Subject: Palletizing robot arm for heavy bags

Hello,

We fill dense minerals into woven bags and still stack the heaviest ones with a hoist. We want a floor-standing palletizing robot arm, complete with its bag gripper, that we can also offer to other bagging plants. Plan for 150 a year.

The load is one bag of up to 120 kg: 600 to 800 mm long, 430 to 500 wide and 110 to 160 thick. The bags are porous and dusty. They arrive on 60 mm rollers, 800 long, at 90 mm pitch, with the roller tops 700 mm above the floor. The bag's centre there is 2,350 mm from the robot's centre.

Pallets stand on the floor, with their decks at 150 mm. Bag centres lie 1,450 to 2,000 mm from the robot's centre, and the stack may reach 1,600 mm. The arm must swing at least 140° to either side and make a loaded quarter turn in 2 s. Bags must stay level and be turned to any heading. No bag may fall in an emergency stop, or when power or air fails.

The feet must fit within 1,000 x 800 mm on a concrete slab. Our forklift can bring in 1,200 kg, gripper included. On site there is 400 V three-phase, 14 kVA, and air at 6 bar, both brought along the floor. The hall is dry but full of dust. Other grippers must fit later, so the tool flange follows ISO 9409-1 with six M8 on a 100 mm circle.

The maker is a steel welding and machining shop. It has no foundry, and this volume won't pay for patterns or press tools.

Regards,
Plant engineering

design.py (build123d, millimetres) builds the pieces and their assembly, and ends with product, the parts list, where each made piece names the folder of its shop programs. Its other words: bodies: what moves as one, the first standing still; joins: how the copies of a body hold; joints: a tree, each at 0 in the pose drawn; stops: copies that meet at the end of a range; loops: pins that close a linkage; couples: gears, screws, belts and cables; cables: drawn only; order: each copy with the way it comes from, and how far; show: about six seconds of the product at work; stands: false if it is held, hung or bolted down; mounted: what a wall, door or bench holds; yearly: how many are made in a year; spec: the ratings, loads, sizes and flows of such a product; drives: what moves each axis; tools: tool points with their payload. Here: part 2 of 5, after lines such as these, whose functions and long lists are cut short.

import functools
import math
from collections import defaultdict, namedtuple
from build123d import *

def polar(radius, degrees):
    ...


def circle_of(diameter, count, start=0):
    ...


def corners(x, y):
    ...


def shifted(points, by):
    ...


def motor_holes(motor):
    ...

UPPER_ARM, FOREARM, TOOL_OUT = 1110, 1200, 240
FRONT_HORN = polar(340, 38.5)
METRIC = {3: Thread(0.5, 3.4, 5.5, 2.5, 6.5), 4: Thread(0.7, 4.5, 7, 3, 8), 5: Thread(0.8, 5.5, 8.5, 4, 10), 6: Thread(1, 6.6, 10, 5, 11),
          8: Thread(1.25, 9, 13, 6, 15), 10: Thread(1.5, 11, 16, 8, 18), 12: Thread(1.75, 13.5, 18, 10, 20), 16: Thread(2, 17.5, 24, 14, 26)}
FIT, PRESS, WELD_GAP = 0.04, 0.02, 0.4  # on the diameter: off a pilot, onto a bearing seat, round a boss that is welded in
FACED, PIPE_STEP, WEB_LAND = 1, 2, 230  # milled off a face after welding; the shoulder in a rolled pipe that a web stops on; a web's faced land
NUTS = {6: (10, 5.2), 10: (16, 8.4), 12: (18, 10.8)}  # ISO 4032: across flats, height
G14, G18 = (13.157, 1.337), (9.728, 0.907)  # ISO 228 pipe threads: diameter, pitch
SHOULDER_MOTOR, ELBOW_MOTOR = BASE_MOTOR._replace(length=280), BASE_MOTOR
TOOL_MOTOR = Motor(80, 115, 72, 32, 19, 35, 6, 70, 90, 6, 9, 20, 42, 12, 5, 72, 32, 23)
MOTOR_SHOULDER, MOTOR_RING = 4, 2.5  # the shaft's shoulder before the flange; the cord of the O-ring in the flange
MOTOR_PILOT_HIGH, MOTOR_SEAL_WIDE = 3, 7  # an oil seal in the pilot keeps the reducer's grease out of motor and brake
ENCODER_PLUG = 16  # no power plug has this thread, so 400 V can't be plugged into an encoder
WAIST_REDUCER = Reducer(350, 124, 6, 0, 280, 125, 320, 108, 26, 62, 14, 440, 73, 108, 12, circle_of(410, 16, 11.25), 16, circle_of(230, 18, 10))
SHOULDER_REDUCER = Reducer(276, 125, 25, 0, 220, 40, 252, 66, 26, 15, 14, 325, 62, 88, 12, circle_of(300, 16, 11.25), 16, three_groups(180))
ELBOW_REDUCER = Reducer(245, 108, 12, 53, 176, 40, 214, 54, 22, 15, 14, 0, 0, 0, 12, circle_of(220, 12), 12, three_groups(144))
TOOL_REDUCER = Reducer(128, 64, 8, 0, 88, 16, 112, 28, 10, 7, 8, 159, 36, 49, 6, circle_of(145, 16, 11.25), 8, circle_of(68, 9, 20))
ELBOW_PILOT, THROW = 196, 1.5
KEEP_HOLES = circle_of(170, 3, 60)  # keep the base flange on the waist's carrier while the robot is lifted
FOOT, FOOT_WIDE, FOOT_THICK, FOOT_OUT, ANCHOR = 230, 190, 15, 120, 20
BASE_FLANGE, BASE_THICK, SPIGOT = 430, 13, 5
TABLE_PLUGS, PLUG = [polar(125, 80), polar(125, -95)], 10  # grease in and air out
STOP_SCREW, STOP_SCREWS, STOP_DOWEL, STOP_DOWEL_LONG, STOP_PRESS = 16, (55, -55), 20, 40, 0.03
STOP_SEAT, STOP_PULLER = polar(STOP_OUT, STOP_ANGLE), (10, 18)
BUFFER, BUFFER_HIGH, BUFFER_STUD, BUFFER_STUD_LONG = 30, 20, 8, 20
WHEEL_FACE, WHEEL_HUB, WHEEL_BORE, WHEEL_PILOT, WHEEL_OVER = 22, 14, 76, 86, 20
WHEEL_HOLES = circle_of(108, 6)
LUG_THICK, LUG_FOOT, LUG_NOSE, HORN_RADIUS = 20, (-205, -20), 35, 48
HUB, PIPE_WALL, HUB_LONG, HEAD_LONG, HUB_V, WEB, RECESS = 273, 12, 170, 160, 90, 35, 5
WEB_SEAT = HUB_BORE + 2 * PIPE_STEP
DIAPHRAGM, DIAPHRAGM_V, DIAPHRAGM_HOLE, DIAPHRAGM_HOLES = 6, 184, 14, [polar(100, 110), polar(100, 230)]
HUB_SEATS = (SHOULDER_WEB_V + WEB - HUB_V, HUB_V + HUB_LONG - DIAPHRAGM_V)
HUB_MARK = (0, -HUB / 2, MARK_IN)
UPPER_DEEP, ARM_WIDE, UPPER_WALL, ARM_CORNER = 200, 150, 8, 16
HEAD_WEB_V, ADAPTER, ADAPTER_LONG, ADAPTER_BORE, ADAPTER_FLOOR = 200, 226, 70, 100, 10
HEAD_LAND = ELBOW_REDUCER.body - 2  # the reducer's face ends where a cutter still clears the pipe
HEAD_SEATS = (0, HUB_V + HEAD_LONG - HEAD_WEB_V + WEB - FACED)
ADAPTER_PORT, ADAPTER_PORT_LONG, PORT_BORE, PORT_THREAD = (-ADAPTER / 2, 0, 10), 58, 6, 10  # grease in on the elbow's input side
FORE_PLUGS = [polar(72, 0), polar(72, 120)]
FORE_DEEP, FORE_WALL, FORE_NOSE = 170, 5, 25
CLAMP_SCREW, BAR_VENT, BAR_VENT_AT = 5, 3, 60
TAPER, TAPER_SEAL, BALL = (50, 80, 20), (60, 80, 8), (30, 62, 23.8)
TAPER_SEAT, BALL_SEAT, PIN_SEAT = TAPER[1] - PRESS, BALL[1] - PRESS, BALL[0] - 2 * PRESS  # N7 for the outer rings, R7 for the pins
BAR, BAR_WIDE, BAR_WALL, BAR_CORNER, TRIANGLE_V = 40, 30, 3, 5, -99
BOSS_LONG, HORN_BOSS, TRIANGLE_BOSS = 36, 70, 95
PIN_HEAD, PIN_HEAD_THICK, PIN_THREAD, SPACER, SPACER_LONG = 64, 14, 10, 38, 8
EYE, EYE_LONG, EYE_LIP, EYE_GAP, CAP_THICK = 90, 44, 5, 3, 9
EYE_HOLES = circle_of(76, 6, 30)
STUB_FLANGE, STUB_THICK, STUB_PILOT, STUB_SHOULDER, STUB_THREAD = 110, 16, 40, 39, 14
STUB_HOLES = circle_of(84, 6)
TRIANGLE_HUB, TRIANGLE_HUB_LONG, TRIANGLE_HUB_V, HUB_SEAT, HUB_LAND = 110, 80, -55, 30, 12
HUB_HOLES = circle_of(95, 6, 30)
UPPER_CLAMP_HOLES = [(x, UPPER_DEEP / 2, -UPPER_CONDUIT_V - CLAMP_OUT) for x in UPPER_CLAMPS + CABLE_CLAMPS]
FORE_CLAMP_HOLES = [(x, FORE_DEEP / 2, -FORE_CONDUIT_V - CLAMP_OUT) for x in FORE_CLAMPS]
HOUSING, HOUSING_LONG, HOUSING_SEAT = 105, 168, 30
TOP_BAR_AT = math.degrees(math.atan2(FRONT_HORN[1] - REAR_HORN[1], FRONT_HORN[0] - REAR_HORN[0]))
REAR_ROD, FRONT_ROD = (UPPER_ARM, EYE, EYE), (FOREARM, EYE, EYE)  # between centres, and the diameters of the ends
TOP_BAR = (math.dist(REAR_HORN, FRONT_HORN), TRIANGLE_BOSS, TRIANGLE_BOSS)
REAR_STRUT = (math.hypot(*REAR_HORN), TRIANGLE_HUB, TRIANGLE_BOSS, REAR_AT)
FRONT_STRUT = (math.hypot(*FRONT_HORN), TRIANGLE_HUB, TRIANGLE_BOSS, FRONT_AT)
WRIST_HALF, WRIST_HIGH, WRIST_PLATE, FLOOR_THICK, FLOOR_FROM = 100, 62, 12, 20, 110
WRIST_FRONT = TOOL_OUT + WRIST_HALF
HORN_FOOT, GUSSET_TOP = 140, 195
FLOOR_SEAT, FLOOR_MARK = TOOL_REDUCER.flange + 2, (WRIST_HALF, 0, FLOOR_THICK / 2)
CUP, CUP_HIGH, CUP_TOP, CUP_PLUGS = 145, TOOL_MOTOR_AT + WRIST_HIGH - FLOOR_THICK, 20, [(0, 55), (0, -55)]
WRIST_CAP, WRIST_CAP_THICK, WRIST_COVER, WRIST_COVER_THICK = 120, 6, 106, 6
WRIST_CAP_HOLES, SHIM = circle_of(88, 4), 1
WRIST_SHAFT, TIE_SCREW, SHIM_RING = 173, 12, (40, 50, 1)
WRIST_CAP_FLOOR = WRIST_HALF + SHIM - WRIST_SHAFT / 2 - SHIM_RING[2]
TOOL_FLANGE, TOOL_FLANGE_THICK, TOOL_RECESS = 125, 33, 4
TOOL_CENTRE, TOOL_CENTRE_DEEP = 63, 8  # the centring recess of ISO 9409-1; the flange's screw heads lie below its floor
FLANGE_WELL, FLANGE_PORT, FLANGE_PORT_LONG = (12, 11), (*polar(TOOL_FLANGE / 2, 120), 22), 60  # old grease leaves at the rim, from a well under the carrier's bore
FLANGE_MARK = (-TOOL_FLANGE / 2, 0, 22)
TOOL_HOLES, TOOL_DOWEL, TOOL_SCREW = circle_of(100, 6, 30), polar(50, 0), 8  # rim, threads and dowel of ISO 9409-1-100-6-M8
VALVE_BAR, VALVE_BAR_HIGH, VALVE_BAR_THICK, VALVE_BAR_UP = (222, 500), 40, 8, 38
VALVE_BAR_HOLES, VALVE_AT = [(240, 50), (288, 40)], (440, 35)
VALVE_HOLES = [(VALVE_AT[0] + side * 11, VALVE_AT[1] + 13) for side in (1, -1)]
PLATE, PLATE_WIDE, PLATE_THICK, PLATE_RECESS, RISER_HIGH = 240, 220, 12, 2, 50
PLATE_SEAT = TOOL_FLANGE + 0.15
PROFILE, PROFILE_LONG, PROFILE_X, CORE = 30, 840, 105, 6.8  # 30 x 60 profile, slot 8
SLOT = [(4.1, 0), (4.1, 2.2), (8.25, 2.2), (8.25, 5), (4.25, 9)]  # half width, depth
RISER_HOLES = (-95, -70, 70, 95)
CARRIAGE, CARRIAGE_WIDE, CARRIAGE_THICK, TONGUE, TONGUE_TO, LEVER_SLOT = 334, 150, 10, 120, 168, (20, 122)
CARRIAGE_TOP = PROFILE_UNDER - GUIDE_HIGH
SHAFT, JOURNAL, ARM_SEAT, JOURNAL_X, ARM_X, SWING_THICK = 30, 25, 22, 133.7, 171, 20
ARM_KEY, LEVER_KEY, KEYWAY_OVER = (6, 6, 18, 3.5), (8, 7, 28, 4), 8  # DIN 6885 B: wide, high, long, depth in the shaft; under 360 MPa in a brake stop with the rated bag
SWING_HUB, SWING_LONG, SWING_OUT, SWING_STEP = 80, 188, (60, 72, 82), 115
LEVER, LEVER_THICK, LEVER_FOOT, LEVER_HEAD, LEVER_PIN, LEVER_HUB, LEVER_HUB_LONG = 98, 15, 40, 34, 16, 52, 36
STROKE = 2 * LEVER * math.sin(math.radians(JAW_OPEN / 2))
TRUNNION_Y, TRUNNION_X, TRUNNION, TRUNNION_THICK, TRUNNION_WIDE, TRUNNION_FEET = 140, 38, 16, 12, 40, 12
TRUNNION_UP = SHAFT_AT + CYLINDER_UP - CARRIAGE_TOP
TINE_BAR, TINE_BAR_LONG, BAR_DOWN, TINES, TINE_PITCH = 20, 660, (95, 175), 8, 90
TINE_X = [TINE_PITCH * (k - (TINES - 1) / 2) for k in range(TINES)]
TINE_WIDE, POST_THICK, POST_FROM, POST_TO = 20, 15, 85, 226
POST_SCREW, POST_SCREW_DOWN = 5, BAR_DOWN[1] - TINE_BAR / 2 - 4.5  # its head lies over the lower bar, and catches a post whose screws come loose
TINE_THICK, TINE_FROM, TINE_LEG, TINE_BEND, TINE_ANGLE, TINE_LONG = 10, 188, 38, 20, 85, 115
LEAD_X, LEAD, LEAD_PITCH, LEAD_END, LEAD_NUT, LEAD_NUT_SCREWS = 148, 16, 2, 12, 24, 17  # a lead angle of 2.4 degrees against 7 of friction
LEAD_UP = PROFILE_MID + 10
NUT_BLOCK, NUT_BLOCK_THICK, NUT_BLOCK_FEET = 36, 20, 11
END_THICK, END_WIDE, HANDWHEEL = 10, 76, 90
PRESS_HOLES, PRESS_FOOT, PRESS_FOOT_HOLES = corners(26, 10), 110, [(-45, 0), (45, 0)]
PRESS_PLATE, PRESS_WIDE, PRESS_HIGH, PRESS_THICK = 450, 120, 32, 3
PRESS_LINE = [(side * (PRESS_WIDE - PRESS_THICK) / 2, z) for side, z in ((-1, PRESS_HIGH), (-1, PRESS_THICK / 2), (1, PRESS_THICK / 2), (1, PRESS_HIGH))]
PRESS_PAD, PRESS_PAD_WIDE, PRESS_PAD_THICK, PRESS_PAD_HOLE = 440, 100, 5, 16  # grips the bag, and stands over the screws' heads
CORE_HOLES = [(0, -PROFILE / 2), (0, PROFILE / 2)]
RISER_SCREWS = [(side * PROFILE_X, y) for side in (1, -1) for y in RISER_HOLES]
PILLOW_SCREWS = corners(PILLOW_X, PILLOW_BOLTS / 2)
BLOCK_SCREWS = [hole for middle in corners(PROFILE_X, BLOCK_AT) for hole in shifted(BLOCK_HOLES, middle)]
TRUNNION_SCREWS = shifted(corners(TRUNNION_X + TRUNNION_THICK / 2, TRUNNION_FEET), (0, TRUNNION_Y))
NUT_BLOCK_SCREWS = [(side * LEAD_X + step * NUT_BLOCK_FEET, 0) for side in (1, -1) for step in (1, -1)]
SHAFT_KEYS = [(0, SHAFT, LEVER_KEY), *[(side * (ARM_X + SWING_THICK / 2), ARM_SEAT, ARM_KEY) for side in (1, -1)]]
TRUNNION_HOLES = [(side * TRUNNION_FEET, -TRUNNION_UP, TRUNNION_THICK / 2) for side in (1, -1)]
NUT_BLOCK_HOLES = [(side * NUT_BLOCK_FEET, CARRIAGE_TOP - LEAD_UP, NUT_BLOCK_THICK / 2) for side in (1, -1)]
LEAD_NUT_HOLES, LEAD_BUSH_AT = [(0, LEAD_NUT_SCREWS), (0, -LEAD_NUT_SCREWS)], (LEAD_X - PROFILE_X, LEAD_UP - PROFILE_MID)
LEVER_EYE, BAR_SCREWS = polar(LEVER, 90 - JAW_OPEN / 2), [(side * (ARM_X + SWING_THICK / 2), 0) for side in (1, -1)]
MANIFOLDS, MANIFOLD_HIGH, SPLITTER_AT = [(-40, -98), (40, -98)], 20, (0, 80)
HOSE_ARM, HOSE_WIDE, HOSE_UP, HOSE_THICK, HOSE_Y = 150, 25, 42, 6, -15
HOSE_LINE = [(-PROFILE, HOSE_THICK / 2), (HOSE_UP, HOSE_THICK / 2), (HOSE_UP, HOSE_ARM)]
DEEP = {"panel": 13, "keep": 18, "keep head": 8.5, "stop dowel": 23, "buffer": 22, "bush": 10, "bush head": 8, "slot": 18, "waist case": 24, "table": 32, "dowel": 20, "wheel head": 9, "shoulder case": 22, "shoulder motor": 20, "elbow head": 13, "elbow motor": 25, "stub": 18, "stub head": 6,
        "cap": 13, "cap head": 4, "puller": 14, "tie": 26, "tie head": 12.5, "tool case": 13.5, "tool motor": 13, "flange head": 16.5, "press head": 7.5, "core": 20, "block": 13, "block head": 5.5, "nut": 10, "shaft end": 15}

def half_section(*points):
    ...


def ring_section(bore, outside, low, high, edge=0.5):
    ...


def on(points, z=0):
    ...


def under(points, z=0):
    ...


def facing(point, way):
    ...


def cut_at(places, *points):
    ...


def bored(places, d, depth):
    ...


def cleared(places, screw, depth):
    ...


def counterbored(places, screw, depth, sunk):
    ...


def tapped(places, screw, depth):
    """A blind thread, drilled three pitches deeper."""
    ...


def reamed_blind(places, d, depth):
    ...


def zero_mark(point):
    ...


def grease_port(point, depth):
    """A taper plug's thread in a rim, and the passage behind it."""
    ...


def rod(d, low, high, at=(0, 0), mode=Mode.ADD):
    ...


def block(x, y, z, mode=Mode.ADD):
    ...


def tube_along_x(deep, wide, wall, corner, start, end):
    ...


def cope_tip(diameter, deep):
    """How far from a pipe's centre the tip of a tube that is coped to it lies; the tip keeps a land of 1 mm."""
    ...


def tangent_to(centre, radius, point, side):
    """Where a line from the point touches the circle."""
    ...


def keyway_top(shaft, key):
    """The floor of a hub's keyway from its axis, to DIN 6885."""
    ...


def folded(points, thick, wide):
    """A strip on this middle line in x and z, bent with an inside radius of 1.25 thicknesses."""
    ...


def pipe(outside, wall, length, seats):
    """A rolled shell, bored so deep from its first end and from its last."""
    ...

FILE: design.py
# ---- Upper arm and forearm: MAG weldments
def make_hub_pipe():
    with BuildPart() as hub:
        pipe(HUB, PIPE_WALL, HUB_LONG, HUB_SEATS)
        zero_mark(HUB_MARK)
    return hub.part


def make_elbow_pipe():
    with BuildPart() as hub:
        pipe(HUB, PIPE_WALL, HEAD_LONG, HEAD_SEATS)
        zero_mark(HUB_MARK)
    return hub.part


def make_upper_arm_tube():
    tip = cope_tip(HUB, UPPER_DEEP)
    with BuildPart() as tube:
        tube_along_x(UPPER_DEEP, ARM_WIDE, UPPER_WALL, ARM_CORNER, tip, UPPER_ARM - tip)
        with Locations((0, 0), (UPPER_ARM, 0)):
            Cylinder(HUB / 2, ARM_WIDE, mode=Mode.SUBTRACT)
        bored([facing(hole, (0, 1, 0)) for hole in UPPER_CLAMP_HOLES], CLAMP_SCREW, UPPER_WALL)
    return tube.part


def web_section(reducer, bore, stock=0):
    """The disc in a hub, with the recess that centres it on the reducer's carrier. One with a bore has a land for the stub shaft."""
    rim, seat, floor = (WEB_SEAT - WELD_GAP) / 2, (reducer.carrier + FIT) / 2, RECESS - stock
    front = [(bore / 2, floor, 0.5 + stock)] if bore else [(0, floor)]
    back = [(rim, WEB - FACED, 1), (WEB_LAND / 2, WEB - FACED), (WEB_LAND / 2, WEB + stock), (bore / 2, WEB + stock, 0.5 + stock)] if bore else [(rim, WEB, 0.5), (0, WEB)]
    return half_section(*front, (seat, floor), (seat, 0, 1), (rim, 0, 0.5), *back)


def make_shoulder_web():
    with BuildPart() as web:
        revolve(web_section(SHOULDER_REDUCER, 0), Axis.Z)
        cleared(on(SHOULDER_REDUCER.out_holes, WEB), SHOULDER_REDUCER.out_screw, WEB)
        bored(on([(0, 0)], WEB), PLUG, WEB)
    return web.part


def make_hub_diaphragm():
    with BuildPart() as disc:
        with BuildSketch():
            Circle(WEB_SEAT / 2 - WELD_GAP)
            with Locations(*DIAPHRAGM_HOLES):
                Circle(DIAPHRAGM_HOLE / 2, mode=Mode.SUBTRACT)
            with Locations((0, 0), *SHOULDER_REDUCER.out_holes):
                Circle(METRIC[SHOULDER_REDUCER.out_screw].head / 2 + 0.5, mode=Mode.SUBTRACT)
        extrude(amount=DIAPHRAGM)
    return disc.part


def head_web_section(stock=0):
    bore, rim, pilot, land, face = (ELBOW_MOTOR.pilot + FIT) / 2, (WEB_SEAT - WELD_GAP) / 2, (ELBOW_PILOT - FIT) / 2, WEB_LAND / 2, HEAD_LAND / 2
    return half_section((bore, -stock, 1 + stock), (land, -stock), (land, FACED), (rim, FACED, 1), (rim, WEB - FACED, 0.5), (face, WEB - FACED), (face, WEB + stock), (pilot, WEB + stock),
                        (pilot, WEB + SPIGOT, 1), (bore, WEB + SPIGOT, 1))


def make_head_web():
    with BuildPart() as web:
        revolve(head_web_section(), Axis.Z)
        counterbored(under(ELBOW_REDUCER.case_holes), ELBOW_REDUCER.case_screw, WEB, DEEP["elbow head"])
        tapped(under(motor_holes(ELBOW_MOTOR)), ELBOW_MOTOR.screw, DEEP["elbow motor"])
    return web.part


def make_motor_adapter():
    """Between the elbow motor and the head's web; the motor's screws pass through it."""
    seat, pilot, bore, end = (ELBOW_MOTOR.pilot + FIT) / 2, (ELBOW_MOTOR.pilot - FIT) / 2, ADAPTER_BORE / 2, ADAPTER_LONG + SPIGOT
    with BuildPart() as adapter:
        revolve(half_section((seat, 0, 0.5), (ADAPTER / 2, 0, 1), (ADAPTER / 2, ADAPTER_LONG, 1), (pilot, ADAPTER_LONG), (pilot, end, 1), (bore, end, 0.5), (bore, ADAPTER_LONG - ADAPTER_FLOOR),
                             (seat, ADAPTER_LONG - ADAPTER_FLOOR)), Axis.Z)
        cleared(under(motor_holes(ELBOW_MOTOR)), ELBOW_MOTOR.screw, ADAPTER_LONG)
        grease_port(ADAPTER_PORT, ADAPTER_PORT_LONG)
    return adapter.part


def make_forearm_web():
    with BuildPart() as web:
        revolve(web_section(ELBOW_REDUCER, STUB_PILOT), Axis.Z)
        cleared(on(ELBOW_REDUCER.out_holes, WEB), ELBOW_REDUCER.out_screw, WEB)
        tapped(on(STUB_HOLES, WEB), 10, DEEP["stub"])
        bored(on(FORE_PLUGS, WEB), PLUG, WEB)
    return web.part


def forearm_outline():
    tip, half = cope_tip(HUB, FORE_DEEP), FORE_DEEP / 2
    with BuildSketch() as outline:
        with BuildLine():
            Polyline((FOREARM + FORE_NOSE, half), (tip, half), (tip, -half), (FOREARM + FORE_NOSE, -half))
            ThreePointArc((FOREARM + FORE_NOSE, -half), (FOREARM + half, 0), (FOREARM + FORE_NOSE, half))
        make_face()
        Circle(HUB / 2, mode=Mode.SUBTRACT)
    return outline.sketch


def make_forearm_tube():
    with BuildPart() as tube:
        tube_along_x(FORE_DEEP, ARM_WIDE, FORE_WALL, ARM_CORNER, cope_tip(HUB, FORE_DEEP), FOREARM + FORE_DEEP / 2)
        extrude(forearm_outline(), ARM_WIDE, both=True, mode=Mode.INTERSECT)
        bored(on([(FOREARM, 0)], ARM_WIDE / 2), HOUSING + WELD_GAP, ARM_WIDE)
        bored([facing(hole, (0, 1, 0)) for hole in FORE_CLAMP_HOLES], CLAMP_SCREW, FORE_WALL)
    return tube.part


def bearing_sleeve(outside, length, first, second):
    """A housing with a taper roller bearing's seat at each end."""
    seat, land = TAPER_SEAT / 2, TAPER[1] / 2 - 5
    revolve(half_section((seat, 0, 1), (outside / 2, 0, 1), (outside / 2, length, 1), (seat, length, 1), (seat, length - second), (land, length - second),
                         (land, first), (seat, first)), Axis.Z)


def make_pivot_housing():
    with BuildPart() as housing:
        bearing_sleeve(HOUSING, HOUSING_LONG, HOUSING_SEAT, HOUSING_SEAT)
    return housing.part


# ---- Triangle and rods
def threaded_end(d, start, end, relief):
    """The relief and the fine thread for a lock nut, and the shaft's end."""
    groove = [(d / 2 - 1.2, start), (d / 2 - 1.2, start + 3), (d / 2, start + 3)] if relief else [(d / 2, start + 2)]
    return *groove, (d / 2, end, 1), (0, end)


def stub_section(relief=True):
    pilot, rim, shoulder, seat = (STUB_PILOT - FIT) / 2, STUB_FLANGE / 2, TAPER_SEAL[0] / 2, (TAPER[0] + PRESS) / 2
    end = STUB_SHOULDER + 2 * TAPER[2] + HUB_LAND
    return half_section((0, -SPIGOT), (pilot, -SPIGOT, 1), (pilot, 0), (rim, 0, 0.5), (rim, STUB_THICK, 1), (shoulder, STUB_THICK), (shoulder, STUB_SHOULDER, 1),
                        (seat, STUB_SHOULDER), (seat, end - 1), *threaded_end(TAPER[0], end - 1, end + STUB_THREAD, relief))


def make_stub_shaft():
    with BuildPart() as stub:
        revolve(stub_section(), Axis.Z)
        counterbored(on(STUB_HOLES, STUB_THICK), 10, STUB_THICK, DEEP["stub head"])
    return stub.part


def make_triangle_hub():
    with BuildPart() as hub:
        bearing_sleeve(TRIANGLE_HUB, TRIANGLE_HUB_LONG, HUB_SEAT, TRIANGLE_HUB_LONG - HUB_SEAT - HUB_LAND)
        tapped(on(HUB_HOLES, TRIANGLE_HUB_LONG), 6, DEEP["cap"])
    return hub.part


def bearing_cap(outside, seat, reach, holes):
    pilot, hollow = (seat - FIT) / 2, round(seat / 2) - 4
    revolve(half_section((0, 0), (hollow, 0), (hollow, -reach, 0.5), (pilot, -reach, 0.5), (pilot, 0), (outside / 2, 0), (outside / 2, CAP_THICK, 1), (0, CAP_THICK)), Axis.Z)
    counterbored(on(holes, CAP_THICK), 6, CAP_THICK, DEEP["cap head"])


def make_hub_cap():
    with BuildPart() as cap:
        bearing_cap(TRIANGLE_HUB, TAPER_SEAT, SPIGOT, HUB_HOLES)
    return cap.part


def make_eye_cap():
    with BuildPart() as cap:
        bearing_cap(EYE, BALL_SEAT, EYE_LONG - EYE_LIP - BALL[2], EYE_HOLES)
    return cap.part


def boss(outside):
    with BuildPart() as piece:
        revolve(ring_section(PIN_SEAT, outside, 0, BOSS_LONG, 1), Axis.Z)
    return piece.part


def make_horn_boss():
    return boss(HORN_BOSS)


def make_triangle_boss():
    return boss(TRIANGLE_BOSS)


def pin_section(relief=True):
    seat, end = (BALL[0] + PRESS / 2) / 2, BOSS_LONG + SPACER_LONG + BALL[2]
    return half_section((0, -PIN_HEAD_THICK), (PIN_HEAD / 2, -PIN_HEAD_THICK, 2), (PIN_HEAD / 2, 0, 0.5), (seat, 0), (seat, end - 1), *threaded_end(BALL[0], end - 1, end + PIN_THREAD, relief))


def make_pivot_pin():
    with BuildPart() as pin:
        revolve(pin_section(), Axis.Z)
        tapped(under([(0, 0)], -PIN_HEAD_THICK), 8, DEEP["puller"])  # for the puller
    return pin.part


def make_pin_spacer():
    with BuildPart() as spacer:
        revolve(ring_section(BALL[0] + 0.2, SPACER, 0, SPACER_LONG), Axis.Z)
    return spacer.part


def make_rod_eye():
    seat, lip = BALL_SEAT / 2, BALL[1] / 2 - 4
    with BuildPart() as eye:
        revolve(half_section((lip, 0, 0.5), (EYE / 2, 0, 1), (EYE / 2, EYE_LONG, 0.5), (seat, EYE_LONG, 1), (seat, EYE_LIP), (lip, EYE_LIP)), Axis.Z)
        tapped(on(EYE_HOLES, EYE_LONG), 6, DEEP["cap"])
    return eye.part


def bar_outline(length, first, last, heading=None, deep=BAR):
    """A bar between two round ends. A strut, at this heading in the triangle, is also mitred under the top bar."""
    start, end = cope_tip(first, deep), length - cope_tip(last, deep)
    with BuildSketch() as outline:
        Polygon(*[(x, side * deep / 2) for x, side in ((start, -1), (end, -1), (end, 1), (start, 1))], align=None)
        Circle(first / 2, mode=Mode.SUBTRACT)
        with Locations((length, 0)):
            Circle(last / 2, mode=Mode.SUBTRACT)
            if heading is not None:
                Rectangle(length, BAR, rotation=TOP_BAR_AT - heading, mode=Mode.SUBTRACT)
    return outline.sketch


def coped_bar(outline):
    box = outline.bounding_box()
    with BuildPart() as bar:
        tube_along_x(BAR, BAR_WIDE, BAR_WALL, BAR_CORNER, box.min.X, box.max.X)
        extrude(outline, BAR, both=True, mode=Mode.INTERSECT)
        bored(on([(box.min.X + BAR_VENT_AT, 0)], BAR_WIDE / 2), BAR_VENT, BAR_WALL)
    return bar.part


def make_rear_rod_tube():
    return coped_bar(bar_outline(*REAR_ROD))


def make_front_rod_tube():
    return coped_bar(bar_outline(*FRONT_ROD))


def make_top_bar():
    return coped_bar(bar_outline(*TOP_BAR))


def make_rear_strut():
    return coped_bar(bar_outline(*REAR_STRUT))


def make_front_strut():
    return coped_bar(bar_outline(*FRONT_STRUT))


# ---- Wrist: a MAG weldment
def cheek_outline(horn):
    front, floor = WRIST_FRONT - WRIST_PLATE, FLOOR_THICK - WRIST_HIGH
    with BuildSketch() as outline:
        with BuildLine():
            Polyline((0, -WRIST_HIGH), (FLOOR_FROM, -WRIST_HIGH), (FLOOR_FROM, floor), (front, floor))
            if horn:
                foot, knee = (HORN_FOOT, WRIST_HIGH), (front, GUSSET_TOP)
                rise = Polyline((front, floor), knee, tangent_to(FRONT_HORN, HORN_RADIUS, knee, 1))
                fall = Polyline(tangent_to(FRONT_HORN, HORN_RADIUS, foot, -1), foot, (0, WRIST_HIGH))
                ThreePointArc(rise @ 1, (FRONT_HORN[0], FRONT_HORN[1] + HORN_RADIUS), fall @ 0)
            else:
                Polyline((front, floor), (front, WRIST_HIGH), (0, WRIST_HIGH))
            ThreePointArc((0, WRIST_HIGH), (-WRIST_HIGH, 0), (0, -WRIST_HIGH))
        make_face()
        Circle(TAPER_SEAL[0] / 2 + PRESS, mode=Mode.SUBTRACT)
    return outline.sketch


def make_plain_cheek():
    with BuildPart() as cheek:
        extrude(cheek_outline(False), WRIST_PLATE, dir=(0, 0, 1))
        bored(under(WRIST_CAP_HOLES), 8, WRIST_PLATE)
        bored(under(VALVE_BAR_HOLES), 6, WRIST_PLATE)
    return cheek.part


def make_horn_cheek():
    with BuildPart() as cheek:
        extrude(cheek_outline(True), WRIST_PLATE, dir=(0, 0, 1))
        bored(under(WRIST_CAP_HOLES), 8, WRIST_PLATE)
        bored(under([FRONT_HORN]), HORN_BOSS + WELD_GAP, WRIST_PLATE)
    return cheek.part


def make_wrist_front():
    floor = FLOOR_THICK - WRIST_HIGH
    with BuildPart() as front:
        with BuildSketch():
            Polygon((-WRIST_HALF, floor), (WRIST_HALF, floor), (WRIST_HALF, WRIST_HIGH), (20, WRIST_HIGH), (WRIST_PLATE - WRIST_HALF, GUSSET_TOP), (-WRIST_HALF, GUSSET_TOP), align=None)
        extrude(amount=WRIST_PLATE)
    return front.part


def make_wrist_floor():
    with BuildPart() as floor:
        block((FLOOR_FROM - TOOL_OUT, WRIST_HALF), (-WRIST_HALF, WRIST_HALF), (0, FLOOR_THICK))
        seat = (TOOL_REDUCER.body + FIT) / 2
        cut_at(under([(0, 0)]), (0, 0), (FLOOR_SEAT / 2, 0), (FLOOR_SEAT / 2, -FACED), (seat, -FACED, 0.5), (seat, -FLOOR_THICK), (0, -FLOOR_THICK))
        tapped(under(TOOL_REDUCER.case_holes, FACED), TOOL_REDUCER.case_screw, DEEP["tool case"])
        zero_mark(FLOOR_MARK)
    return floor.part


def motor_cup_section(stock=0):
    bore, pilot, top = TOOL_REDUCER.body / 2 + 1, (TOOL_MOTOR.pilot + FIT) / 2, CUP_HIGH + stock
    return half_section((bore, 0, 0.5), (CUP / 2, 0, 1), (CUP / 2, top, 1 + stock), (pilot, top, 0.5 + stock), (pilot, CUP_HIGH - CUP_TOP), (bore, CUP_HIGH - CUP_TOP))


def make_motor_cup():
    with BuildPart() as cup:
        revolve(motor_cup_section(), Axis.Z)
        tapped(on(motor_holes(TOOL_MOTOR), CUP_HIGH), TOOL_MOTOR.screw, DEEP["tool motor"])
        bored(on(CUP_PLUGS, CUP_HIGH), PLUG, CUP_TOP)  # grease in and air out
    return cup.part


def wrist_shaft_blank():
    """The load stands still on the wrist's cones, so the shaft slides through them by hand (g6), and the caps clamp them along it."""
    seat = (TAPER[0] - PRESS) / 2
    return half_section((0, 0), (seat, 0, 1), (seat, WRIST_SHAFT, 1), (0, WRIST_SHAFT))


def make_wrist_shaft():
    with BuildPart() as shaft:
        revolve(wrist_shaft_blank(), Axis.Z)
        tapped(under([(0, 0)]) + on([(0, 0)], WRIST_SHAFT), TIE_SCREW, DEEP["tie"])
    return shaft.part


def make_wrist_shim():
    """One of a set from 0.5 to 1.5 thick, picked to fill the gap between the clamped cap and the welded cheek."""
    with BuildPart() as shim:
        with BuildSketch():
            Circle(WRIST_CAP / 2)
            Circle(TAPER_SEAL[0] / 2 + 0.5, mode=Mode.SUBTRACT)
            with Locations(*WRIST_CAP_HOLES):
                Circle(METRIC[8].clear / 2, mode=Mode.SUBTRACT)
        extrude(amount=SHIM)
    return shim.part


def wrist_cap_blank():
    """Its spigot passes through cheek and seal, carries the shaft's end and presses on the bearing's cone."""
    bore, pilot, reach = TAPER[0] / 2 + PRESS, TAPER_SEAL[0] / 2, WRIST_HALF + SHIM - HOUSING_LONG / 2 + HOUSING_SEAT - TAPER[2]
    return half_section((0, -WRIST_CAP_FLOOR), (bore, -WRIST_CAP_FLOOR), (bore, -reach, 0.5), (pilot, -reach, 1), (pilot, 0), (WRIST_CAP / 2, 0), (WRIST_CAP / 2, WRIST_CAP_THICK, 2),
                        (0, WRIST_CAP_THICK))


def make_wrist_cap():
    with BuildPart() as cap:
        revolve(wrist_cap_blank(), Axis.Z)
        counterbored(on([(0, 0)], WRIST_CAP_THICK), TIE_SCREW, WRIST_CAP_THICK + WRIST_CAP_FLOOR, DEEP["tie head"])
        cleared(under(WRIST_CAP_HOLES), 8, WRIST_CAP_THICK)
    return cap.part


def make_wrist_cover():
    with BuildPart() as cover:
        with BuildSketch():
            Circle(WRIST_COVER / 2)
        extrude(amount=WRIST_COVER_THICK)
        chamfer(cover.edges().sort_by(Axis.Z)[-1], 1)
        counterbored(on(WRIST_CAP_HOLES, WRIST_COVER_THICK), 8, WRIST_COVER_THICK, DEEP["cap head"])
    return cover.part


def tool_flange_blank():
    seat, rim, floor = (TOOL_REDUCER.carrier + FIT) / 2, (TOOL_FLANGE - FIT) / 2, TOOL_FLANGE_THICK - TOOL_RECESS
    centre = (TOOL_CENTRE + PRESS) / 2
    return half_section((0, TOOL_CENTRE_DEEP), (centre, TOOL_CENTRE_DEEP), (centre, 0, 0.5), (rim, 0, 0.5), (rim, TOOL_FLANGE_THICK, 1), (seat, TOOL_FLANGE_THICK, 0.5), (seat, floor), (0, floor))


def make_tool_flange():
    floor = TOOL_FLANGE_THICK - TOOL_RECESS
    with BuildPart() as flange:
        revolve(tool_flange_blank(), Axis.Z)
        counterbored(under(TOOL_REDUCER.out_holes), TOOL_REDUCER.out_screw, floor, DEEP["flange head"])
        bored(under(TOOL_HOLES), TOOL_SCREW, TOOL_FLANGE_THICK)
        bored(under([TOOL_DOWEL]), TOOL_SCREW - PRESS, TOOL_FLANGE_THICK)
        reamed_blind(on([(0, 0)], floor), *FLANGE_WELL)
        grease_port(FLANGE_PORT, FLANGE_PORT_LONG)
        zero_mark(FLANGE_MARK)
    return flange.part


def make_valve_bracket():
    with BuildPart() as bracket:
        with BuildSketch():
            with Locations((sum(VALVE_BAR) / 2, VALVE_BAR_UP)):
                RectangleRounded(VALVE_BAR[1] - VALVE_BAR[0], VALVE_BAR_HIGH, 3)
        extrude(amount=VALVE_BAR_THICK)
        cleared(under(VALVE_BAR_HOLES), 6, VALVE_BAR_THICK)
        bored(under(VALVE_HOLES), 4, VALVE_BAR_THICK)
    return bracket.part


# ---- Gripper
def make_gripper_plate():
    with BuildPart() as plate:
        with BuildSketch():
            RectangleRounded(PLATE, PLATE_WIDE, 3)
        extrude(amount=PLATE_THICK)
        bored(on([(0, 0)], PLATE_THICK), PLATE_SEAT, PLATE_RECESS)
        cleared(under(TOOL_HOLES), TOOL_SCREW, PLATE_THICK)
        bored(under([TOOL_DOWEL]), TOOL_SCREW + PRESS, PLATE_THICK)
        cleared(under(RISER_SCREWS), 6, PLATE_THICK)
        counterbored(on(PRESS_HOLES, PLATE_THICK), 5, PLATE_THICK, DEEP["press head"])
        bored(under([*MANIFOLDS, SPLITTER_AT]), 5, PLATE_THICK)
    return plate.part


def make_riser():
    with BuildPart() as riser:
        block((-PLATE_WIDE / 2, PLATE_WIDE / 2), (-PROFILE / 2, PROFILE / 2), (0, RISER_HIGH))
        cleared(under([(x, 0) for x in RISER_HOLES]), 6, RISER_HIGH)
    return riser.part


def profile_outlines():
    """The extrusion's outside with its six slots, then its middle chamber and its two screw cores."""
    half, slot = PROFILE / 2, [(-w, d) for w, d in SLOT] + SLOT[::-1]
    side = [(half, -PROFILE)] + [(half - d, mid + w) for mid in (-half, half) for w, d in slot] + [(half, PROFILE)] + [(-w, PROFILE - d) for w, d in slot]
    chamber = [(4, -7), (7.5, -4.5), (12.5, -4.5), (12.5, 4.5), (7.5, 4.5), (4, 7)]
    return [side + [(-x, -y) for x, y in side], chamber + [(-x, -y) for x, y in chamber], *[shifted(circle_of(CORE, 12), (0, y)) for y in (-half, half)]]


def make_gripper_rail():
    outside, *holes = profile_outlines()
    with BuildPart() as rail:
        with BuildSketch():
            Polygon(*outside, align=None)
            for hole in holes:
                Polygon(*hole, align=None, mode=Mode.SUBTRACT)
        extrude(amount=PROFILE_LONG)
        bored(on(CORE_HOLES, PROFILE_LONG) + under(CORE_HOLES), 8, DEEP["core"])
    return rail.part


def make_carriage():
    with BuildPart() as carriage:
        with BuildSketch() as outline:
            Rectangle(CARRIAGE, CARRIAGE_WIDE)
            Rectangle(TONGUE, TONGUE_TO, align=(Align.CENTER, Align.MIN))
            fillet(outline.vertices(), 10)
            SlotOverall(LEVER_SLOT[1], LEVER_SLOT[0], rotation=90, mode=Mode.SUBTRACT)
        extrude(amount=CARRIAGE_THICK)
        cleared(under(PILLOW_SCREWS), 10, CARRIAGE_THICK)
        cleared(under(BLOCK_SCREWS), 4, CARRIAGE_THICK)
        cleared(under(TRUNNION_SCREWS), 6, CARRIAGE_THICK)
        counterbored(under(NUT_BLOCK_SCREWS), 5, CARRIAGE_THICK, DEEP["block head"])
    return carriage.part


def make_trunnion_block():
    with BuildPart() as piece:
        with BuildSketch() as outline:
            Polygon((-TRUNNION_WIDE / 2, -TRUNNION_UP), (TRUNNION_WIDE / 2, -TRUNNION_UP), (TRUNNION_WIDE / 2, 18), (-TRUNNION_WIDE / 2, 18), align=None)
            fillet(outline.vertices().group_by(Axis.Y)[-1], 4)
            Circle(TRUNNION / 2 + 1, mode=Mode.SUBTRACT)
        extrude(amount=TRUNNION_THICK)
        tapped([facing(hole, (0, -1, 0)) for hole in TRUNNION_HOLES], 6, DEEP["block"])
    return piece.part


def make_nut_block():
    low = CARRIAGE_TOP - LEAD_UP
    with BuildPart() as piece:
        with BuildSketch() as outline:
            Polygon((-NUT_BLOCK / 2, low), (NUT_BLOCK / 2, low), (NUT_BLOCK / 2, 24), (-NUT_BLOCK / 2, 24), align=None)
            fillet(outline.vertices().group_by(Axis.Y)[-1], 4)
            Circle(LEAD_NUT / 2, mode=Mode.SUBTRACT)
        extrude(amount=NUT_BLOCK_THICK)
        tapped(on(LEAD_NUT_HOLES, NUT_BLOCK_THICK), 4, DEEP["nut"])
        tapped([facing(hole, (0, -1, 0)) for hole in NUT_BLOCK_HOLES], 5, DEEP["block"])
    return piece.part


def make_end_plate():
    with BuildPart() as plate:
        with BuildSketch():
            with Locations(((END_WIDE - PROFILE) / 2, 0)):
                RectangleRounded(END_WIDE, 2 * PROFILE, 3)
            with Locations(LEAD_BUSH_AT):
                Circle(LEAD_END / 2 + 1, mode=Mode.SUBTRACT)
        extrude(amount=END_THICK)
        cleared(under(CORE_HOLES), 8, END_THICK)
    return plate.part


def jaw_shaft_blank():
    end = ARM_X + SWING_THICK - 0.5
    half = [((SHAFT - FIT) / 2, JOURNAL_X, 0.5), ((JOURNAL - PRESS) / 2, JOURNAL_X), ((JOURNAL - PRESS) / 2, ARM_X, 0.3), ((ARM_SEAT - PRESS) / 2, ARM_X), ((ARM_SEAT - PRESS) / 2, end, 0.5), (0, end)]
    return half_section(*[(p[0], -p[1], *p[2:]) for p in half[::-1]], *half)

def make_jaw_shaft():
    with BuildPart() as shaft:
        revolve(jaw_shaft_blank(), Axis.Z)
        for z, d, (wide, high, long, deep) in SHAFT_KEYS:
            with BuildSketch(Plane.YZ.offset(d / 2 - deep)):
                with Locations((0, z)):
                    SlotOverall(long + KEYWAY_OVER, wide, rotation=90)
            extrude(amount=high, mode=Mode.SUBTRACT)
        tapped(on([(0, 0)], ARM_X + SWING_THICK - 0.5) + under([(0, 0)], 0.5 - ARM_X - SWING_THICK), 8, DEEP["shaft end"])
    return shaft.part


def make_swing_arm():
    """x outward and y up, with the jaw shut."""
    inner, lower, upper = SWING_OUT
    with BuildPart() as arm:
        with BuildSketch() as outline:
            Polygon((0, SWING_HUB / 2), (0, 0), (22, -25), (inner, -45), (inner, -SWING_LONG), (lower, -SWING_LONG), (lower, -SWING_STEP - 10), (upper, -SWING_STEP),
                    (upper, -22), (36, SWING_HUB / 2), align=None)
            Circle(SWING_HUB / 2)
            fillet(outline.vertices().filter_by(lambda v: 10 < v.X < upper + 1 and v.Y > -50), 15)
            fillet(outline.vertices().filter_by(lambda v: abs(v.Y + SWING_STEP + 5) < 6), 8)
            Circle(ARM_SEAT / 2, mode=Mode.SUBTRACT)
        extrude(amount=SWING_THICK, dir=(0, 0, 1))
        block((0, keyway_top(ARM_SEAT, ARM_KEY[0])), (-ARM_KEY[0] / 2, ARM_KEY[0] / 2), (0, SWING_THICK), Mode.SUBTRACT)
        for out, down in zip((upper, lower), BAR_DOWN):
            cleared([facing((out, -down, SWING_THICK / 2), (1, 0, 0))], 8, out - inner)
    return arm.part


def make_lever_hub():
    with BuildPart() as hub:
        revolve(ring_section(SHAFT, LEVER_HUB, 0, LEVER_HUB_LONG), Axis.Z)
        block((0, keyway_top(SHAFT, LEVER_KEY[0])), (-LEVER_KEY[0] / 2, LEVER_KEY[0] / 2), (0, LEVER_HUB_LONG), Mode.SUBTRACT)
        bored([facing((0, -LEVER_HUB / 2, LEVER_HUB_LONG / 2), (0, -1, 0))], 6, LEVER_HUB / 2)
    return hub.part


def make_jaw_lever():
    eye, (low, high) = (LEVER, 0), [(0, side * LEVER_FOOT / 2) for side in (-1, 1)]
    with BuildPart() as lever:
        with BuildSketch():
            with BuildLine():
                sides = Polyline(tangent_to(eye, LEVER_HEAD / 2, high, -1), high, low, tangent_to(eye, LEVER_HEAD / 2, low, 1))
                ThreePointArc(sides @ 1, (LEVER + LEVER_HEAD / 2, 0), sides @ 0)
            make_face()
            Circle(LEVER_HUB / 2, mode=Mode.SUBTRACT)
            with Locations(eye):
                Circle(LEVER_PIN / 2 + 1, mode=Mode.SUBTRACT)
        extrude(amount=LEVER_THICK, dir=(0, 0, 1))
    return lever.part


def make_tine_bar():
    with BuildPart() as bar:
        Box(TINE_BAR_LONG, TINE_BAR, TINE_BAR)
        bored(on([(x, 0) for x in TINE_X], TINE_BAR / 2), 6, TINE_BAR)
        bored(on(BAR_SCREWS, TINE_BAR / 2), 8, TINE_BAR)
    return bar.part


def make_tine_post():
    with BuildPart() as post:
        block((POST_FROM, POST_TO), (-TINE_WIDE / 2, TINE_WIDE / 2), (0, POST_THICK))
        cleared(under([(down, 0) for down in BAR_DOWN]), 6, POST_THICK)
        bored(under([(POST_SCREW_DOWN, 0)]), POST_SCREW, POST_THICK)
    return post.part


def make_tine():
    """Flat bar: down along -y, then round toward -x."""
    with BuildPart() as tine:
        with BuildLine():
            leg = Line((0, 0), (0, -TINE_LEG))
            knee = JernArc(leg @ 1, leg % 1, TINE_BEND, -TINE_ANGLE)
            Line(knee @ 1, knee @ 1 + (knee % 1) * TINE_LONG)
        with BuildSketch(Plane.XZ):
            Rectangle(TINE_THICK, TINE_WIDE)
        sweep()
    return tine.part


def make_press_plate():
    with BuildPart() as plate:
        folded(PRESS_LINE, PRESS_THICK, PRESS_PLATE)
        cleared(under([(y, x) for x, y in PRESS_FOOT_HOLES]), 8, PRESS_THICK)
    return plate.part


def make_press_pad():
    with BuildPart() as pad:
        with BuildSketch():
            RectangleRounded(PRESS_PAD, PRESS_PAD_WIDE, 5)
            with Locations(*PRESS_FOOT_HOLES):
                Circle(PRESS_PAD_HOLE / 2, mode=Mode.SUBTRACT)
        extrude(amount=PRESS_PAD_THICK)
    return pad.part


def make_hose_bracket():
    with BuildPart() as bracket:
        folded(HOSE_LINE, HOSE_THICK, HOSE_WIDE)
        cleared(under([(y, x) for x, y in CORE_HOLES]), 6, HOSE_THICK)
    return bracket.part


# ---- Bought: fasteners, bearings and seals
def hexagon(across, low, high, mode=Mode.ADD):
    with BuildSketch(Plane.XY.offset(low)) as section:
        RegularPolygon(across / 2, 6, major_radius=False)
    extrude(section.sketch, high - low, mode=mode)


def rod_toward(point, way, d, length, mode=Mode.ADD):
    add(Solid.make_cylinder(d / 2, length, Plane(origin=point, z_dir=way)), mode=mode)


@functools.cache
def cap_screw(d, length):
    with BuildPart() as screw:
        revolve(half_section((0, -length), (d / 2, -length, d / 20), (d / 2, 0), (METRIC[d].head / 2, 0), (METRIC[d].head / 2, d, d / 11), (0, d)), Axis.Z)
        hexagon(METRIC[d].key, 0.45 * d, d, Mode.SUBTRACT)
    return screw.part


def button_screw():
    with BuildPart() as screw:
        revolve(half_section((0, -12), (4, -12, 0.6), (4, 0), (7, 0), (7, 0.7), (6.3, 1.8), (4.8, 3.4), (3.2, 4.4), (0, 4.4)), Axis.Z)
        hexagon(5, 1.6, 4.4, Mode.SUBTRACT)
    return screw.part


def set_screw(d, length):
    with BuildPart() as screw:
        revolve(half_section((0, -length), (d / 2, -length, 0.6), (d / 2, 0), (0, 0)), Axis.Z)
        hexagon(d / 2, -0.4 * length, 0, Mode.SUBTRACT)
    return screw.part


def clevis_bolt():
    shank = (LEVER_PIN - FIT) / 2
    with BuildPart() as bolt:
        revolve(half_section((0, -46), (6, -46, 0.6), (6, -32), (shank, -32), (shank, 0), (12, 0), (12, 11, 0.8), (0, 11)), Axis.Z)
        hexagon(8, 5, 11, Mode.SUBTRACT)
    return bolt.part


def hex_nut(d):
    across, high = NUTS[d]
    with BuildPart() as nut:
        hexagon(across, 0, high)
        rod(d, 0, high, mode=Mode.SUBTRACT)
    return nut.part


def lock_nut(d, outside, thick):
    with BuildPart() as nut:
        revolve(half_section((d / 2, 0), (outside / 2, 0, 3), (outside / 2, thick, 0.5), (d / 2, thick)), Axis.Z)
        with PolarLocations(outside / 2, 4):
            Box(4, 5, 2 * thick, mode=Mode.SUBTRACT)
    return nut.part


def anchor():
    with BuildPart() as bolt:
        rod(ANCHOR, 0, 70)  # the part in the floor is left off
        rod(37, FOOT_THICK, FOOT_THICK + 3)
        hexagon(30, FOOT_THICK + 3, FOOT_THICK + 21)
    return bolt.part


def dowel(d, length):
    with BuildPart() as pin:
        revolve(half_section((0, 0), (d / 2, 0, d / 10), (d / 2, length, d / 10), (0, length)), Axis.Z)
    return pin.part


def stop_dowel():
    with BuildPart() as pin:
        add(dowel(STOP_DOWEL, STOP_DOWEL_LONG))
        tapped(under([(0, 0)]), *STOP_PULLER)
    return pin.part


def stop_buffer():
    with BuildPart() as buffer:
        revolve(half_section((0, -BUFFER_STUD_LONG), (BUFFER_STUD / 2, -BUFFER_STUD_LONG, 1), (BUFFER_STUD / 2, 0), (BUFFER / 2, 0), (BUFFER / 2, BUFFER_HIGH, 2), (0, BUFFER_HIGH)), Axis.Z)
    return buffer.part


def parallel_key(wide, high, long, deep):
    with BuildPart() as key:
        with BuildSketch():
            Rectangle(long, wide)
        extrude(amount=high)
    return key.part


def grease_plug():
    with BuildPart() as plug:
        rod(PLUG, -8, 0)
        rod(14, 0, 3)
        hexagon(5, -2, 3, Mode.SUBTRACT)
    return plug.part


@functools.cache
def ring(bore, outside, wide, edge=0.3):
    with BuildPart() as piece:
        revolve(ring_section(bore, outside, 0, wide, edge), Axis.Z)
    return piece.part


def wrapped_bush(bore, long):
    return ring(bore, bore + 2 + 2 * PRESS, long, 0.2)


def ball_ring(size, rows, inner):
    bore, outside, wide = size
    race, r = (bore + outside) / 4, (outside - bore) / 7
    with BuildPart() as piece:
        revolve(ring_section(bore, 2 * race - 6, 0, wide) if inner else ring_section(2 * race - 5.9, outside, 0, wide), Axis.Z)
        with Locations(*[(0, 0, wide * (k + 0.5) / rows) for k in range(rows)]):
            Torus(race, r + 0.03 * (not inner), mode=Mode.ADD if inner else Mode.SUBTRACT)  # the balls
    return piece.part


@functools.cache
def taper_ring(inner):
    bore, outside, wide = (size / 2 for size in TAPER)
    with BuildPart() as piece:
        if inner:
            revolve(half_section((bore, 2, 0.3), (33.98, 2), (37.48, 15.5), (36, 17.5), (31, 17.5), (31, 2 * wide), (bore, 2 * wide, 0.6)), Axis.Z)
        else:
            revolve(half_section((33.5, 0), (outside, 0, 0.6), (outside, 15.5, 0.3), (37.5, 15.5)), Axis.Z)
    return piece.part


@functools.cache
def lip_seal(bore, outside, wide):
    a, b = bore / 2, outside / 2 + PRESS  # as fitted: free, the sprung lip is 1.5 smaller and the rim 0.3 larger
    with BuildPart() as seal:
        revolve(half_section((a + 1, 0), (b, 0, 0.3), (b, wide, 0.5), (b - 1.5, wide), (b - 1.5, 1.5), (a + 2.5, 1.5), (a + 2.5, wide - 1), (a, wide - 1), (a, wide - 2)), Axis.Z)
    return seal.part


@functools.cache
def o_ring(motor):
    with BuildPart() as seal:
        Torus((motor.o_ring + MOTOR_RING) / 2, MOTOR_RING / 2)
    return seal.part


# ---- Bought: servo motors. The flange's face is z = 0, the shaft points to +z, the sockets to -x
def motor_stations(m):
    """How far behind the flange the stator's room starts and ends, and the brake's starts and ends."""
    wall = round(0.66 * m.length)
    return m.bearing_width + 6, wall, wall + m.bearing_width, m.length - 5


def motor_sockets(m):
    """Thread, and where it starts, of the power socket and the encoder socket."""
    return (m.power_plug, (2 - m.frame / 2, 0, 25 - m.length)), (ENCODER_PLUG, (-m.cap / 2, 0, -m.length - m.cap_length / 2))


@functools.cache
def motor_housing(m):
    front, wall, brake, back = motor_stations(m)
    side, (d, socket) = m.frame - 4, motor_sockets(m)[0]
    with BuildPart() as housing:
        with BuildSketch():
            Rectangle(m.frame, m.frame)
            Circle(0.64 * m.frame, mode=Mode.INTERSECT)
        extrude(amount=-m.flange)
        with BuildSketch(Plane.XY.offset(-m.flange)):
            Rectangle(side, side)
            Circle(0.58 * m.frame, mode=Mode.INTERSECT)
            with Locations(*motor_holes(m)):
                Circle(METRIC[m.screw].head / 2 + 4, mode=Mode.SUBTRACT)
            with PolarLocations(side / 2, 4):
                with Locations((0, 0.2 * m.frame), (0, -0.2 * m.frame)):
                    Rectangle(5, m.frame / 30, mode=Mode.SUBTRACT)
        extrude(amount=m.flange - m.length)
        with BuildSketch(Plane.XY.offset(round(0.28 * m.frame) - m.length)):  # the seam of the rear end shield
            Circle(m.frame)
            RectangleRounded(side - 2, side - 2, 0.25 * m.frame, mode=Mode.SUBTRACT)
        extrude(amount=1, mode=Mode.SUBTRACT)
        block((-m.frame / 9, m.frame / 9), (-side / 2 - 0.5, 0), (-m.length / 2 - m.frame / 6, -m.length / 2 + m.frame / 6))  # the rating plate
        if m.frame > 150:
            for screw in circle_of(0.8 * m.frame, 4, 45):
                rod(10, -m.length - 4, -m.length, screw)
        else:
            for screw in circle_of(m.frame + 1, 4, 29):
                rod(4, -m.length - 2, -m.length, screw)
        rod(m.pilot, 0, MOTOR_PILOT_HIGH)
        rod_toward(socket, (-1, 0, 0), d, 20)
        cleared(on(motor_holes(m)), m.screw, m.flange)
        groove = m.o_ring / 2
        revolve(half_section((groove - 0.3, 0), (groove + 3.1, 0), (groove + 3.1, -2), (groove - 0.3, -2)), Axis.Z, mode=Mode.SUBTRACT)
        rod(m.journal + 1, -m.length, 0, mode=Mode.SUBTRACT)
        bored(on([(0, 0)], MOTOR_PILOT_HIGH), m.seal, MOTOR_SEAL_WIDE)
        rod(m.bearing, -brake, -6, mode=Mode.SUBTRACT)
        rod(0.86 * m.frame, -wall, -front, mode=Mode.SUBTRACT)
        rod(0.8 * m.frame, -back, -brake, mode=Mode.SUBTRACT)
    return housing.part


@functools.cache
def motor_stator(m):
    front, wall, *_ = motor_stations(m)
    bore, outside, heads = 0.26 * m.frame, 0.43 * m.frame, (wall - front) / 7
    with BuildPart() as stator:
        revolve(half_section((bore + 3, -front - 2, 2), (outside - 6, -front - 2, 2), (outside - 6, -front - heads), (outside, -front - heads), (outside, heads - wall), (outside - 6, heads - wall),
                             (outside - 6, 2 - wall, 2), (bore + 3, 2 - wall, 2), (bore + 3, heads - wall), (bore, heads - wall), (bore, -front - heads), (bore + 3, -front - heads)), Axis.Z)
    return stator.part


@functools.cache
def motor_rotor(m):
    front, wall, brake, back = motor_stations(m)
    core, heads, journal = 0.26 * m.frame - 0.7, (wall - front) / 7, m.journal / 2
    with BuildPart() as rotor:
        revolve(half_section((0, m.shaft_length), (m.shaft / 2, m.shaft_length, 1), (m.shaft / 2, MOTOR_SHOULDER), (journal, MOTOR_SHOULDER), (journal, -front - heads), (core, -front - heads),
                             (core, heads - wall), (journal, heads - wall), (journal, -back), (5, -back), (5, -m.length - 16), (0, -m.length - 16)), Axis.Z)
        block((0, keyway_top(m.shaft, m.key) - 0.3), (-m.key / 2, m.key / 2), (10, m.shaft_length - 5))
        bored(on([(0, 0)], m.shaft_length), m.end_screw, 20)
    return rotor.part


def motor_bearing(m):
    return ring(m.journal, m.bearing, m.bearing_width, 1)


def motor_seal(m):
    return lip_seal(m.journal, m.seal, MOTOR_SEAL_WIDE)


def motor_brake(m):
    *_, brake, back = motor_stations(m)
    return ring(m.journal + 0.4, 0.78 * m.frame, round(0.7 * (back - brake)), 1)


def motor_encoder(m):
    return ring(10.2, 60, 20, 1)


@functools.cache
def motor_cover(m):
    d, socket = motor_sockets(m)[1]
    with BuildPart() as cover:
        revolve(half_section((m.cap / 2 - 3, -m.length), (m.cap / 2, -m.length), (m.cap / 2, -m.length - m.cap_length, 3), (0, -m.length - m.cap_length), (0, 3 - m.length - m.cap_length),
                             (m.cap / 2 - 3, 3 - m.length - m.cap_length)), Axis.Z)
        rod_toward((socket[0] + 2, 0, socket[2]), (-1, 0, 0), d, 22)
        if m.frame > 150:
            with Locations((0, 0, -m.length)):
                with PolarLocations(m.cap / 2, 12, 15):
                    Box(5, 3, 0.7 * m.cap_length, align=(Align.CENTER, Align.CENTER, Align.MAX))
            for screw in circle_of(m.cap - 18, 4, 45):
                rod(6, -m.length - m.cap_length - 2, -m.length - m.cap_length, screw)
    return cover.part


def plug_mouth(d):
    return d + 6, 0, 16 + d / 2


@functools.cache
def angle_plug(d):
    with BuildPart() as plug:
        revolve(half_section((d / 2, 0), (d / 2 + 3.5, 0, 1), (d / 2 + 3.5, 16, 1), (d / 2 + 1, 16), (d / 2 + 1, 17 + d, 3), (0, 17 + d), (0, 12), (d / 2, 12)), Axis.Z)
        rod_toward((0, 0, plug_mouth(d)[2]), (1, 0, 0), 0.75 * d, plug_mouth(d)[0])
    return plug.part


# ---- Bought: two-stage cycloidal reducers. The input side is z = 0; teeth and lobes are not drawn
def reducer_stations(r):
    """The back plate's and a disc's thickness, and where the output plate starts."""
    back, disc = round(0.19 * r.length), round(0.15 * r.length)
    return back, disc, back + 2 * disc + 3


def crank_places(r):
    return circle_of(2 * r.cranks, 3)


def post_size(r):
    return min(round(0.17 * r.body), r.carrier - 2 * r.cranks - 10)


def reducer_case(r):
    back, disc, front = reducer_stations(r)
    seat, land, body, end = r.inner / 2, r.inner / 2 - 3, r.body / 2, r.length - r.nose
    start = [(seat, 0), (ELBOW_PILOT / 2, 0), (ELBOW_PILOT / 2, -r.skirt, 0.5), (body, -r.skirt, 1)] if r.skirt else [(seat, 0), (body, 0, 1)]
    flange = [(body, r.flange_from), (r.flange / 2, r.flange_from, 1), (r.flange / 2, r.flange_to, 1), (body, r.flange_to)] if r.flange else []
    with BuildPart() as case:
        revolve(half_section(*start, *flange, (body, end, 1), (seat, end), (seat, front), (land, front), (land, back), (seat, back)), Axis.Z)
        with Locations((0, 0, (back + front) / 2)):
            with PolarLocations(land, 40):
                Cylinder(r.body / 80, front - back - 2)
        if r.flange:
            cleared(under(r.case_holes, r.flange_from), r.case_screw, r.flange_to - r.flange_from)
        else:
            bored(under(r.case_holes, -r.skirt), r.case_screw, 26)
    return case.part


def reducer_carrier(r):
    back, disc, front = reducer_stations(r)
    with BuildPart() as carrier:
        revolve(ring_section(r.hollow, r.carrier, 0, back), Axis.Z)
        for post in circle_of(2 * r.cranks, 3, 60):
            rod(post_size(r), back, front, post)
        revolve(ring_section(r.hollow, r.carrier, front, r.length), Axis.Z)
        bored(under(crank_places(r)), r.crank, front + disc)
        bored(on(r.out_holes, r.length), r.out_screw, 2 * r.out_screw)
        if r is WAIST_REDUCER:
            bored(on(KEEP_HOLES, r.length), 8, DEEP["keep"])
        if r is ELBOW_REDUCER:
            bored(on(FORE_PLUGS, r.length), 6, r.length - front)
    return carrier.part


def reducer_disc(r):
    with BuildPart() as disc:
        with BuildSketch():
            Circle(r.inner / 2 - 3.3 - r.body / 80 - THROW)
            Circle(r.hollow / 2 + THROW, mode=Mode.SUBTRACT)
            with Locations(*crank_places(r)):
                Circle(0.7 * r.crank, mode=Mode.SUBTRACT)
            with Locations(*circle_of(2 * r.cranks, 3, 60)):
                Circle(post_size(r) / 2 + THROW + 0.5, mode=Mode.SUBTRACT)
        extrude(amount=reducer_stations(r)[1])
    return disc.part


def reducer_crank(r):
    back, disc, front = reducer_stations(r)
    with BuildPart() as crank:
        rod(r.crank, -2, front + disc)
        rod(2 * (r.cranks - r.pinion) - 1, -2 - r.gears, -2)
        rod(1.4 * r.crank, back + 1, back + 1 + disc, (THROW, 0))
        rod(1.4 * r.crank, front - 1 - disc, front - 1, (-THROW, 0))
    return crank.part


def reducer_bearing(r):
    return ring(r.carrier + 0.04, r.inner, reducer_stations(r)[0] - 2, 1)


def reducer_seal(r):
    return lip_seal(r.carrier, r.inner, round(0.08 * r.length))


def input_gear(r, m, gap):
    """In its motor's frame."""
    sleeve, clear, end = m.shaft / 2 + m.key / 2 + 2.5, METRIC[m.end_screw].clear / 2, gap - r.gears - 3
    with BuildPart() as gear:
        revolve(half_section((m.shaft / 2, MOTOR_SHOULDER, 0.5), (sleeve, MOTOR_SHOULDER, 1), (sleeve, end, 1), (r.pinion, end), (r.pinion, gap - 2, 1), (clear, gap - 2), (clear, m.shaft_length + 1),
                             (m.shaft / 2, m.shaft_length + 1)), Axis.Z)
        block((0, keyway_top(m.shaft, m.key)), (-m.key / 2, m.key / 2), (MOTOR_SHOULDER, m.shaft_length), Mode.SUBTRACT)
    return gear.part


def hollow_input_gear():
    with BuildPart() as gear:
        revolve(half_section((WHEEL_PILOT / 2, -WHEEL_OVER, 0.5), (WAIST_REDUCER.pinion, -WHEEL_OVER, 0.5), (WAIST_REDUCER.pinion, -1), (54, -1), (54, 7.95), (50, 7.95), (50, 21.05), (54, 21.05), (54, 24), (WHEEL_BORE / 2, 24),
                             (WHEEL_BORE / 2, 4 - WHEEL_OVER), (WHEEL_PILOT / 2, 4 - WHEEL_OVER)), Axis.Z)
        bored(under(WHEEL_HOLES, -WHEEL_OVER), 8, 16)
    return gear.part


# ---- Bought: gripper
CYLINDER_PORTS, CLEVIS_PIN, CLEVIS_LONG = (0, -111), TRUNNION_Y + STROKE / 2, 64
PILOT_PORT, PILOT_BRANCH = (26, 14, 20), (12, -22, 20)  # on the check valve and on the plain flow control
# The end lock's bolt drops into the piston when the jaw is shut, and pressure at the rear port lifts it. Lock and air hold a jaw with 330 N m; a brake stop asks 300 and the outward pull 53 more, so stronger locks are needed
END_LOCK, END_LOCK_HIGH = 22, 8  # its cap, under the rear cover
SWITCH_AT, SWITCH_ROUND = -88, 135  # the band stands over the piston's magnet when the jaw is shut
SWITCH_LEAD = (*polar(40, SWITCH_ROUND), 18)


def cylinder_body():
    """The rod points to +z, the trunnions lie along x, the ports face +y."""
    with BuildPart() as body:
        revolve(half_section((0, -125), (39, -125, 1.5), (39, -100), (35, -100), (35, -30), (37, -30), (37, 15, 1.5), (0, 15)), Axis.Z)
        with Locations((0, 0, -100)):
            with PolarLocations(36, 4):
                Box(5, 40, 25, align=(Align.MIN, Align.CENTER, Align.MAX), mode=Mode.SUBTRACT)
        rod(32, -127, -125)
        rod_toward((0, -36, CYLINDER_PORTS[1] - 1), (0, -1, 0), END_LOCK, END_LOCK_HIGH)
        block((-37, 37), (-20, 20), (-15, 15))
        rod_toward((-TRUNNION_X - TRUNNION_THICK, 0, 0), (1, 0, 0), TRUNNION - FIT, 2 * (TRUNNION_X + TRUNNION_THICK))
        for z in CYLINDER_PORTS:
            rod_toward((0, 30, z), (0, 1, 0), 20, 9)
        rod(63, -30 - STROKE, -5, mode=Mode.SUBTRACT)
        rod(20.04, -5, 15, mode=Mode.SUBTRACT)
        bored([facing((0, 39, z), (0, 1, 0)) for z in CYLINDER_PORTS], G14[0], 12)
        bored(under(corners(18, 18), -125), 9, 6)
    return body.part


def cylinder_rod():
    with BuildPart() as piston:
        rod(62.96, -30, -5)
        rod(20, -5, CLEVIS_PIN - CLEVIS_LONG)
        rod(16, CLEVIS_PIN - CLEVIS_LONG, CLEVIS_PIN - 40)
    return piston.part


def clevis():
    with BuildPart() as fork:
        block((-16, 16), (-16, 16), (-42, 19))
        rod(26, -CLEVIS_LONG, -42)
        block((-8, 8), (-16, 16), (-32, 19), Mode.SUBTRACT)
        rod(16, -CLEVIS_LONG, -32, mode=Mode.SUBTRACT)
        rod_toward((-16, 0, 0), (1, 0, 0), LEVER_PIN, 32, Mode.SUBTRACT)
    return fork.part


def flow_control(check):
    """At the port that grips it has a check valve, which keeps the air in until the other port's line has pressure."""
    with BuildPart() as body:
        rod(G14[0], -7, 0)
        hexagon(17, 0, 6)
        block((-13, PILOT_PORT[0] + 9 if check else 13), (-16, 14), (6, 34))
        rod_toward((0, -16, 20), (0, -1, 0), 17, 12)
        if check:
            rod_toward((PILOT_PORT[0], -16, 20), (0, -1, 0), 8, 4)  # the button that lets the trapped air out
        else:
            rod_toward(PILOT_BRANCH, (-1, 0, 0), 10, PILOT_BRANCH[0])
        rod(6, -7, 20, mode=Mode.SUBTRACT)
        rod_toward((0, 14, 20), (0, -1, 0), 6, 11, Mode.SUBTRACT)
        rod_toward((0, 3, 20), (0, -1, 0), 8, 31, Mode.SUBTRACT)
    return body.part


def flow_knob():
    with BuildPart() as knob:
        rod(6, -8, 0)
        hexagon(19, 0, 7)
        rod(8, 7, 13)
        revolve(half_section((0, 13), (8, 13), (8, 21, 1), (0, 21)), Axis.Z)
    return knob.part


def jaw_switch():
    """A screw under the switch draws its band tight round the barrel"""
    with BuildPart() as switch:
        rod(71.2, -4, 4)
        with Locations(SWITCH_LEAD):
            Box(9.6, 8, 28, rotation=(0, 0, SWITCH_ROUND), align=(Align.CENTER, Align.CENTER, Align.MAX))
        rod(70, -4, 4, mode=Mode.SUBTRACT)
    return switch.part


@functools.cache
def push_in(thread, tube, deep):
    with BuildPart() as fitting:
        rod(thread, -deep, 0)
        hexagon(tube + 7, 0, 9)
        rod(tube + 6, 9, 21)
        rod(thread - 5, -deep, 4, mode=Mode.SUBTRACT)
        rod(tube, 4, 21, mode=Mode.SUBTRACT)
    return fitting.part
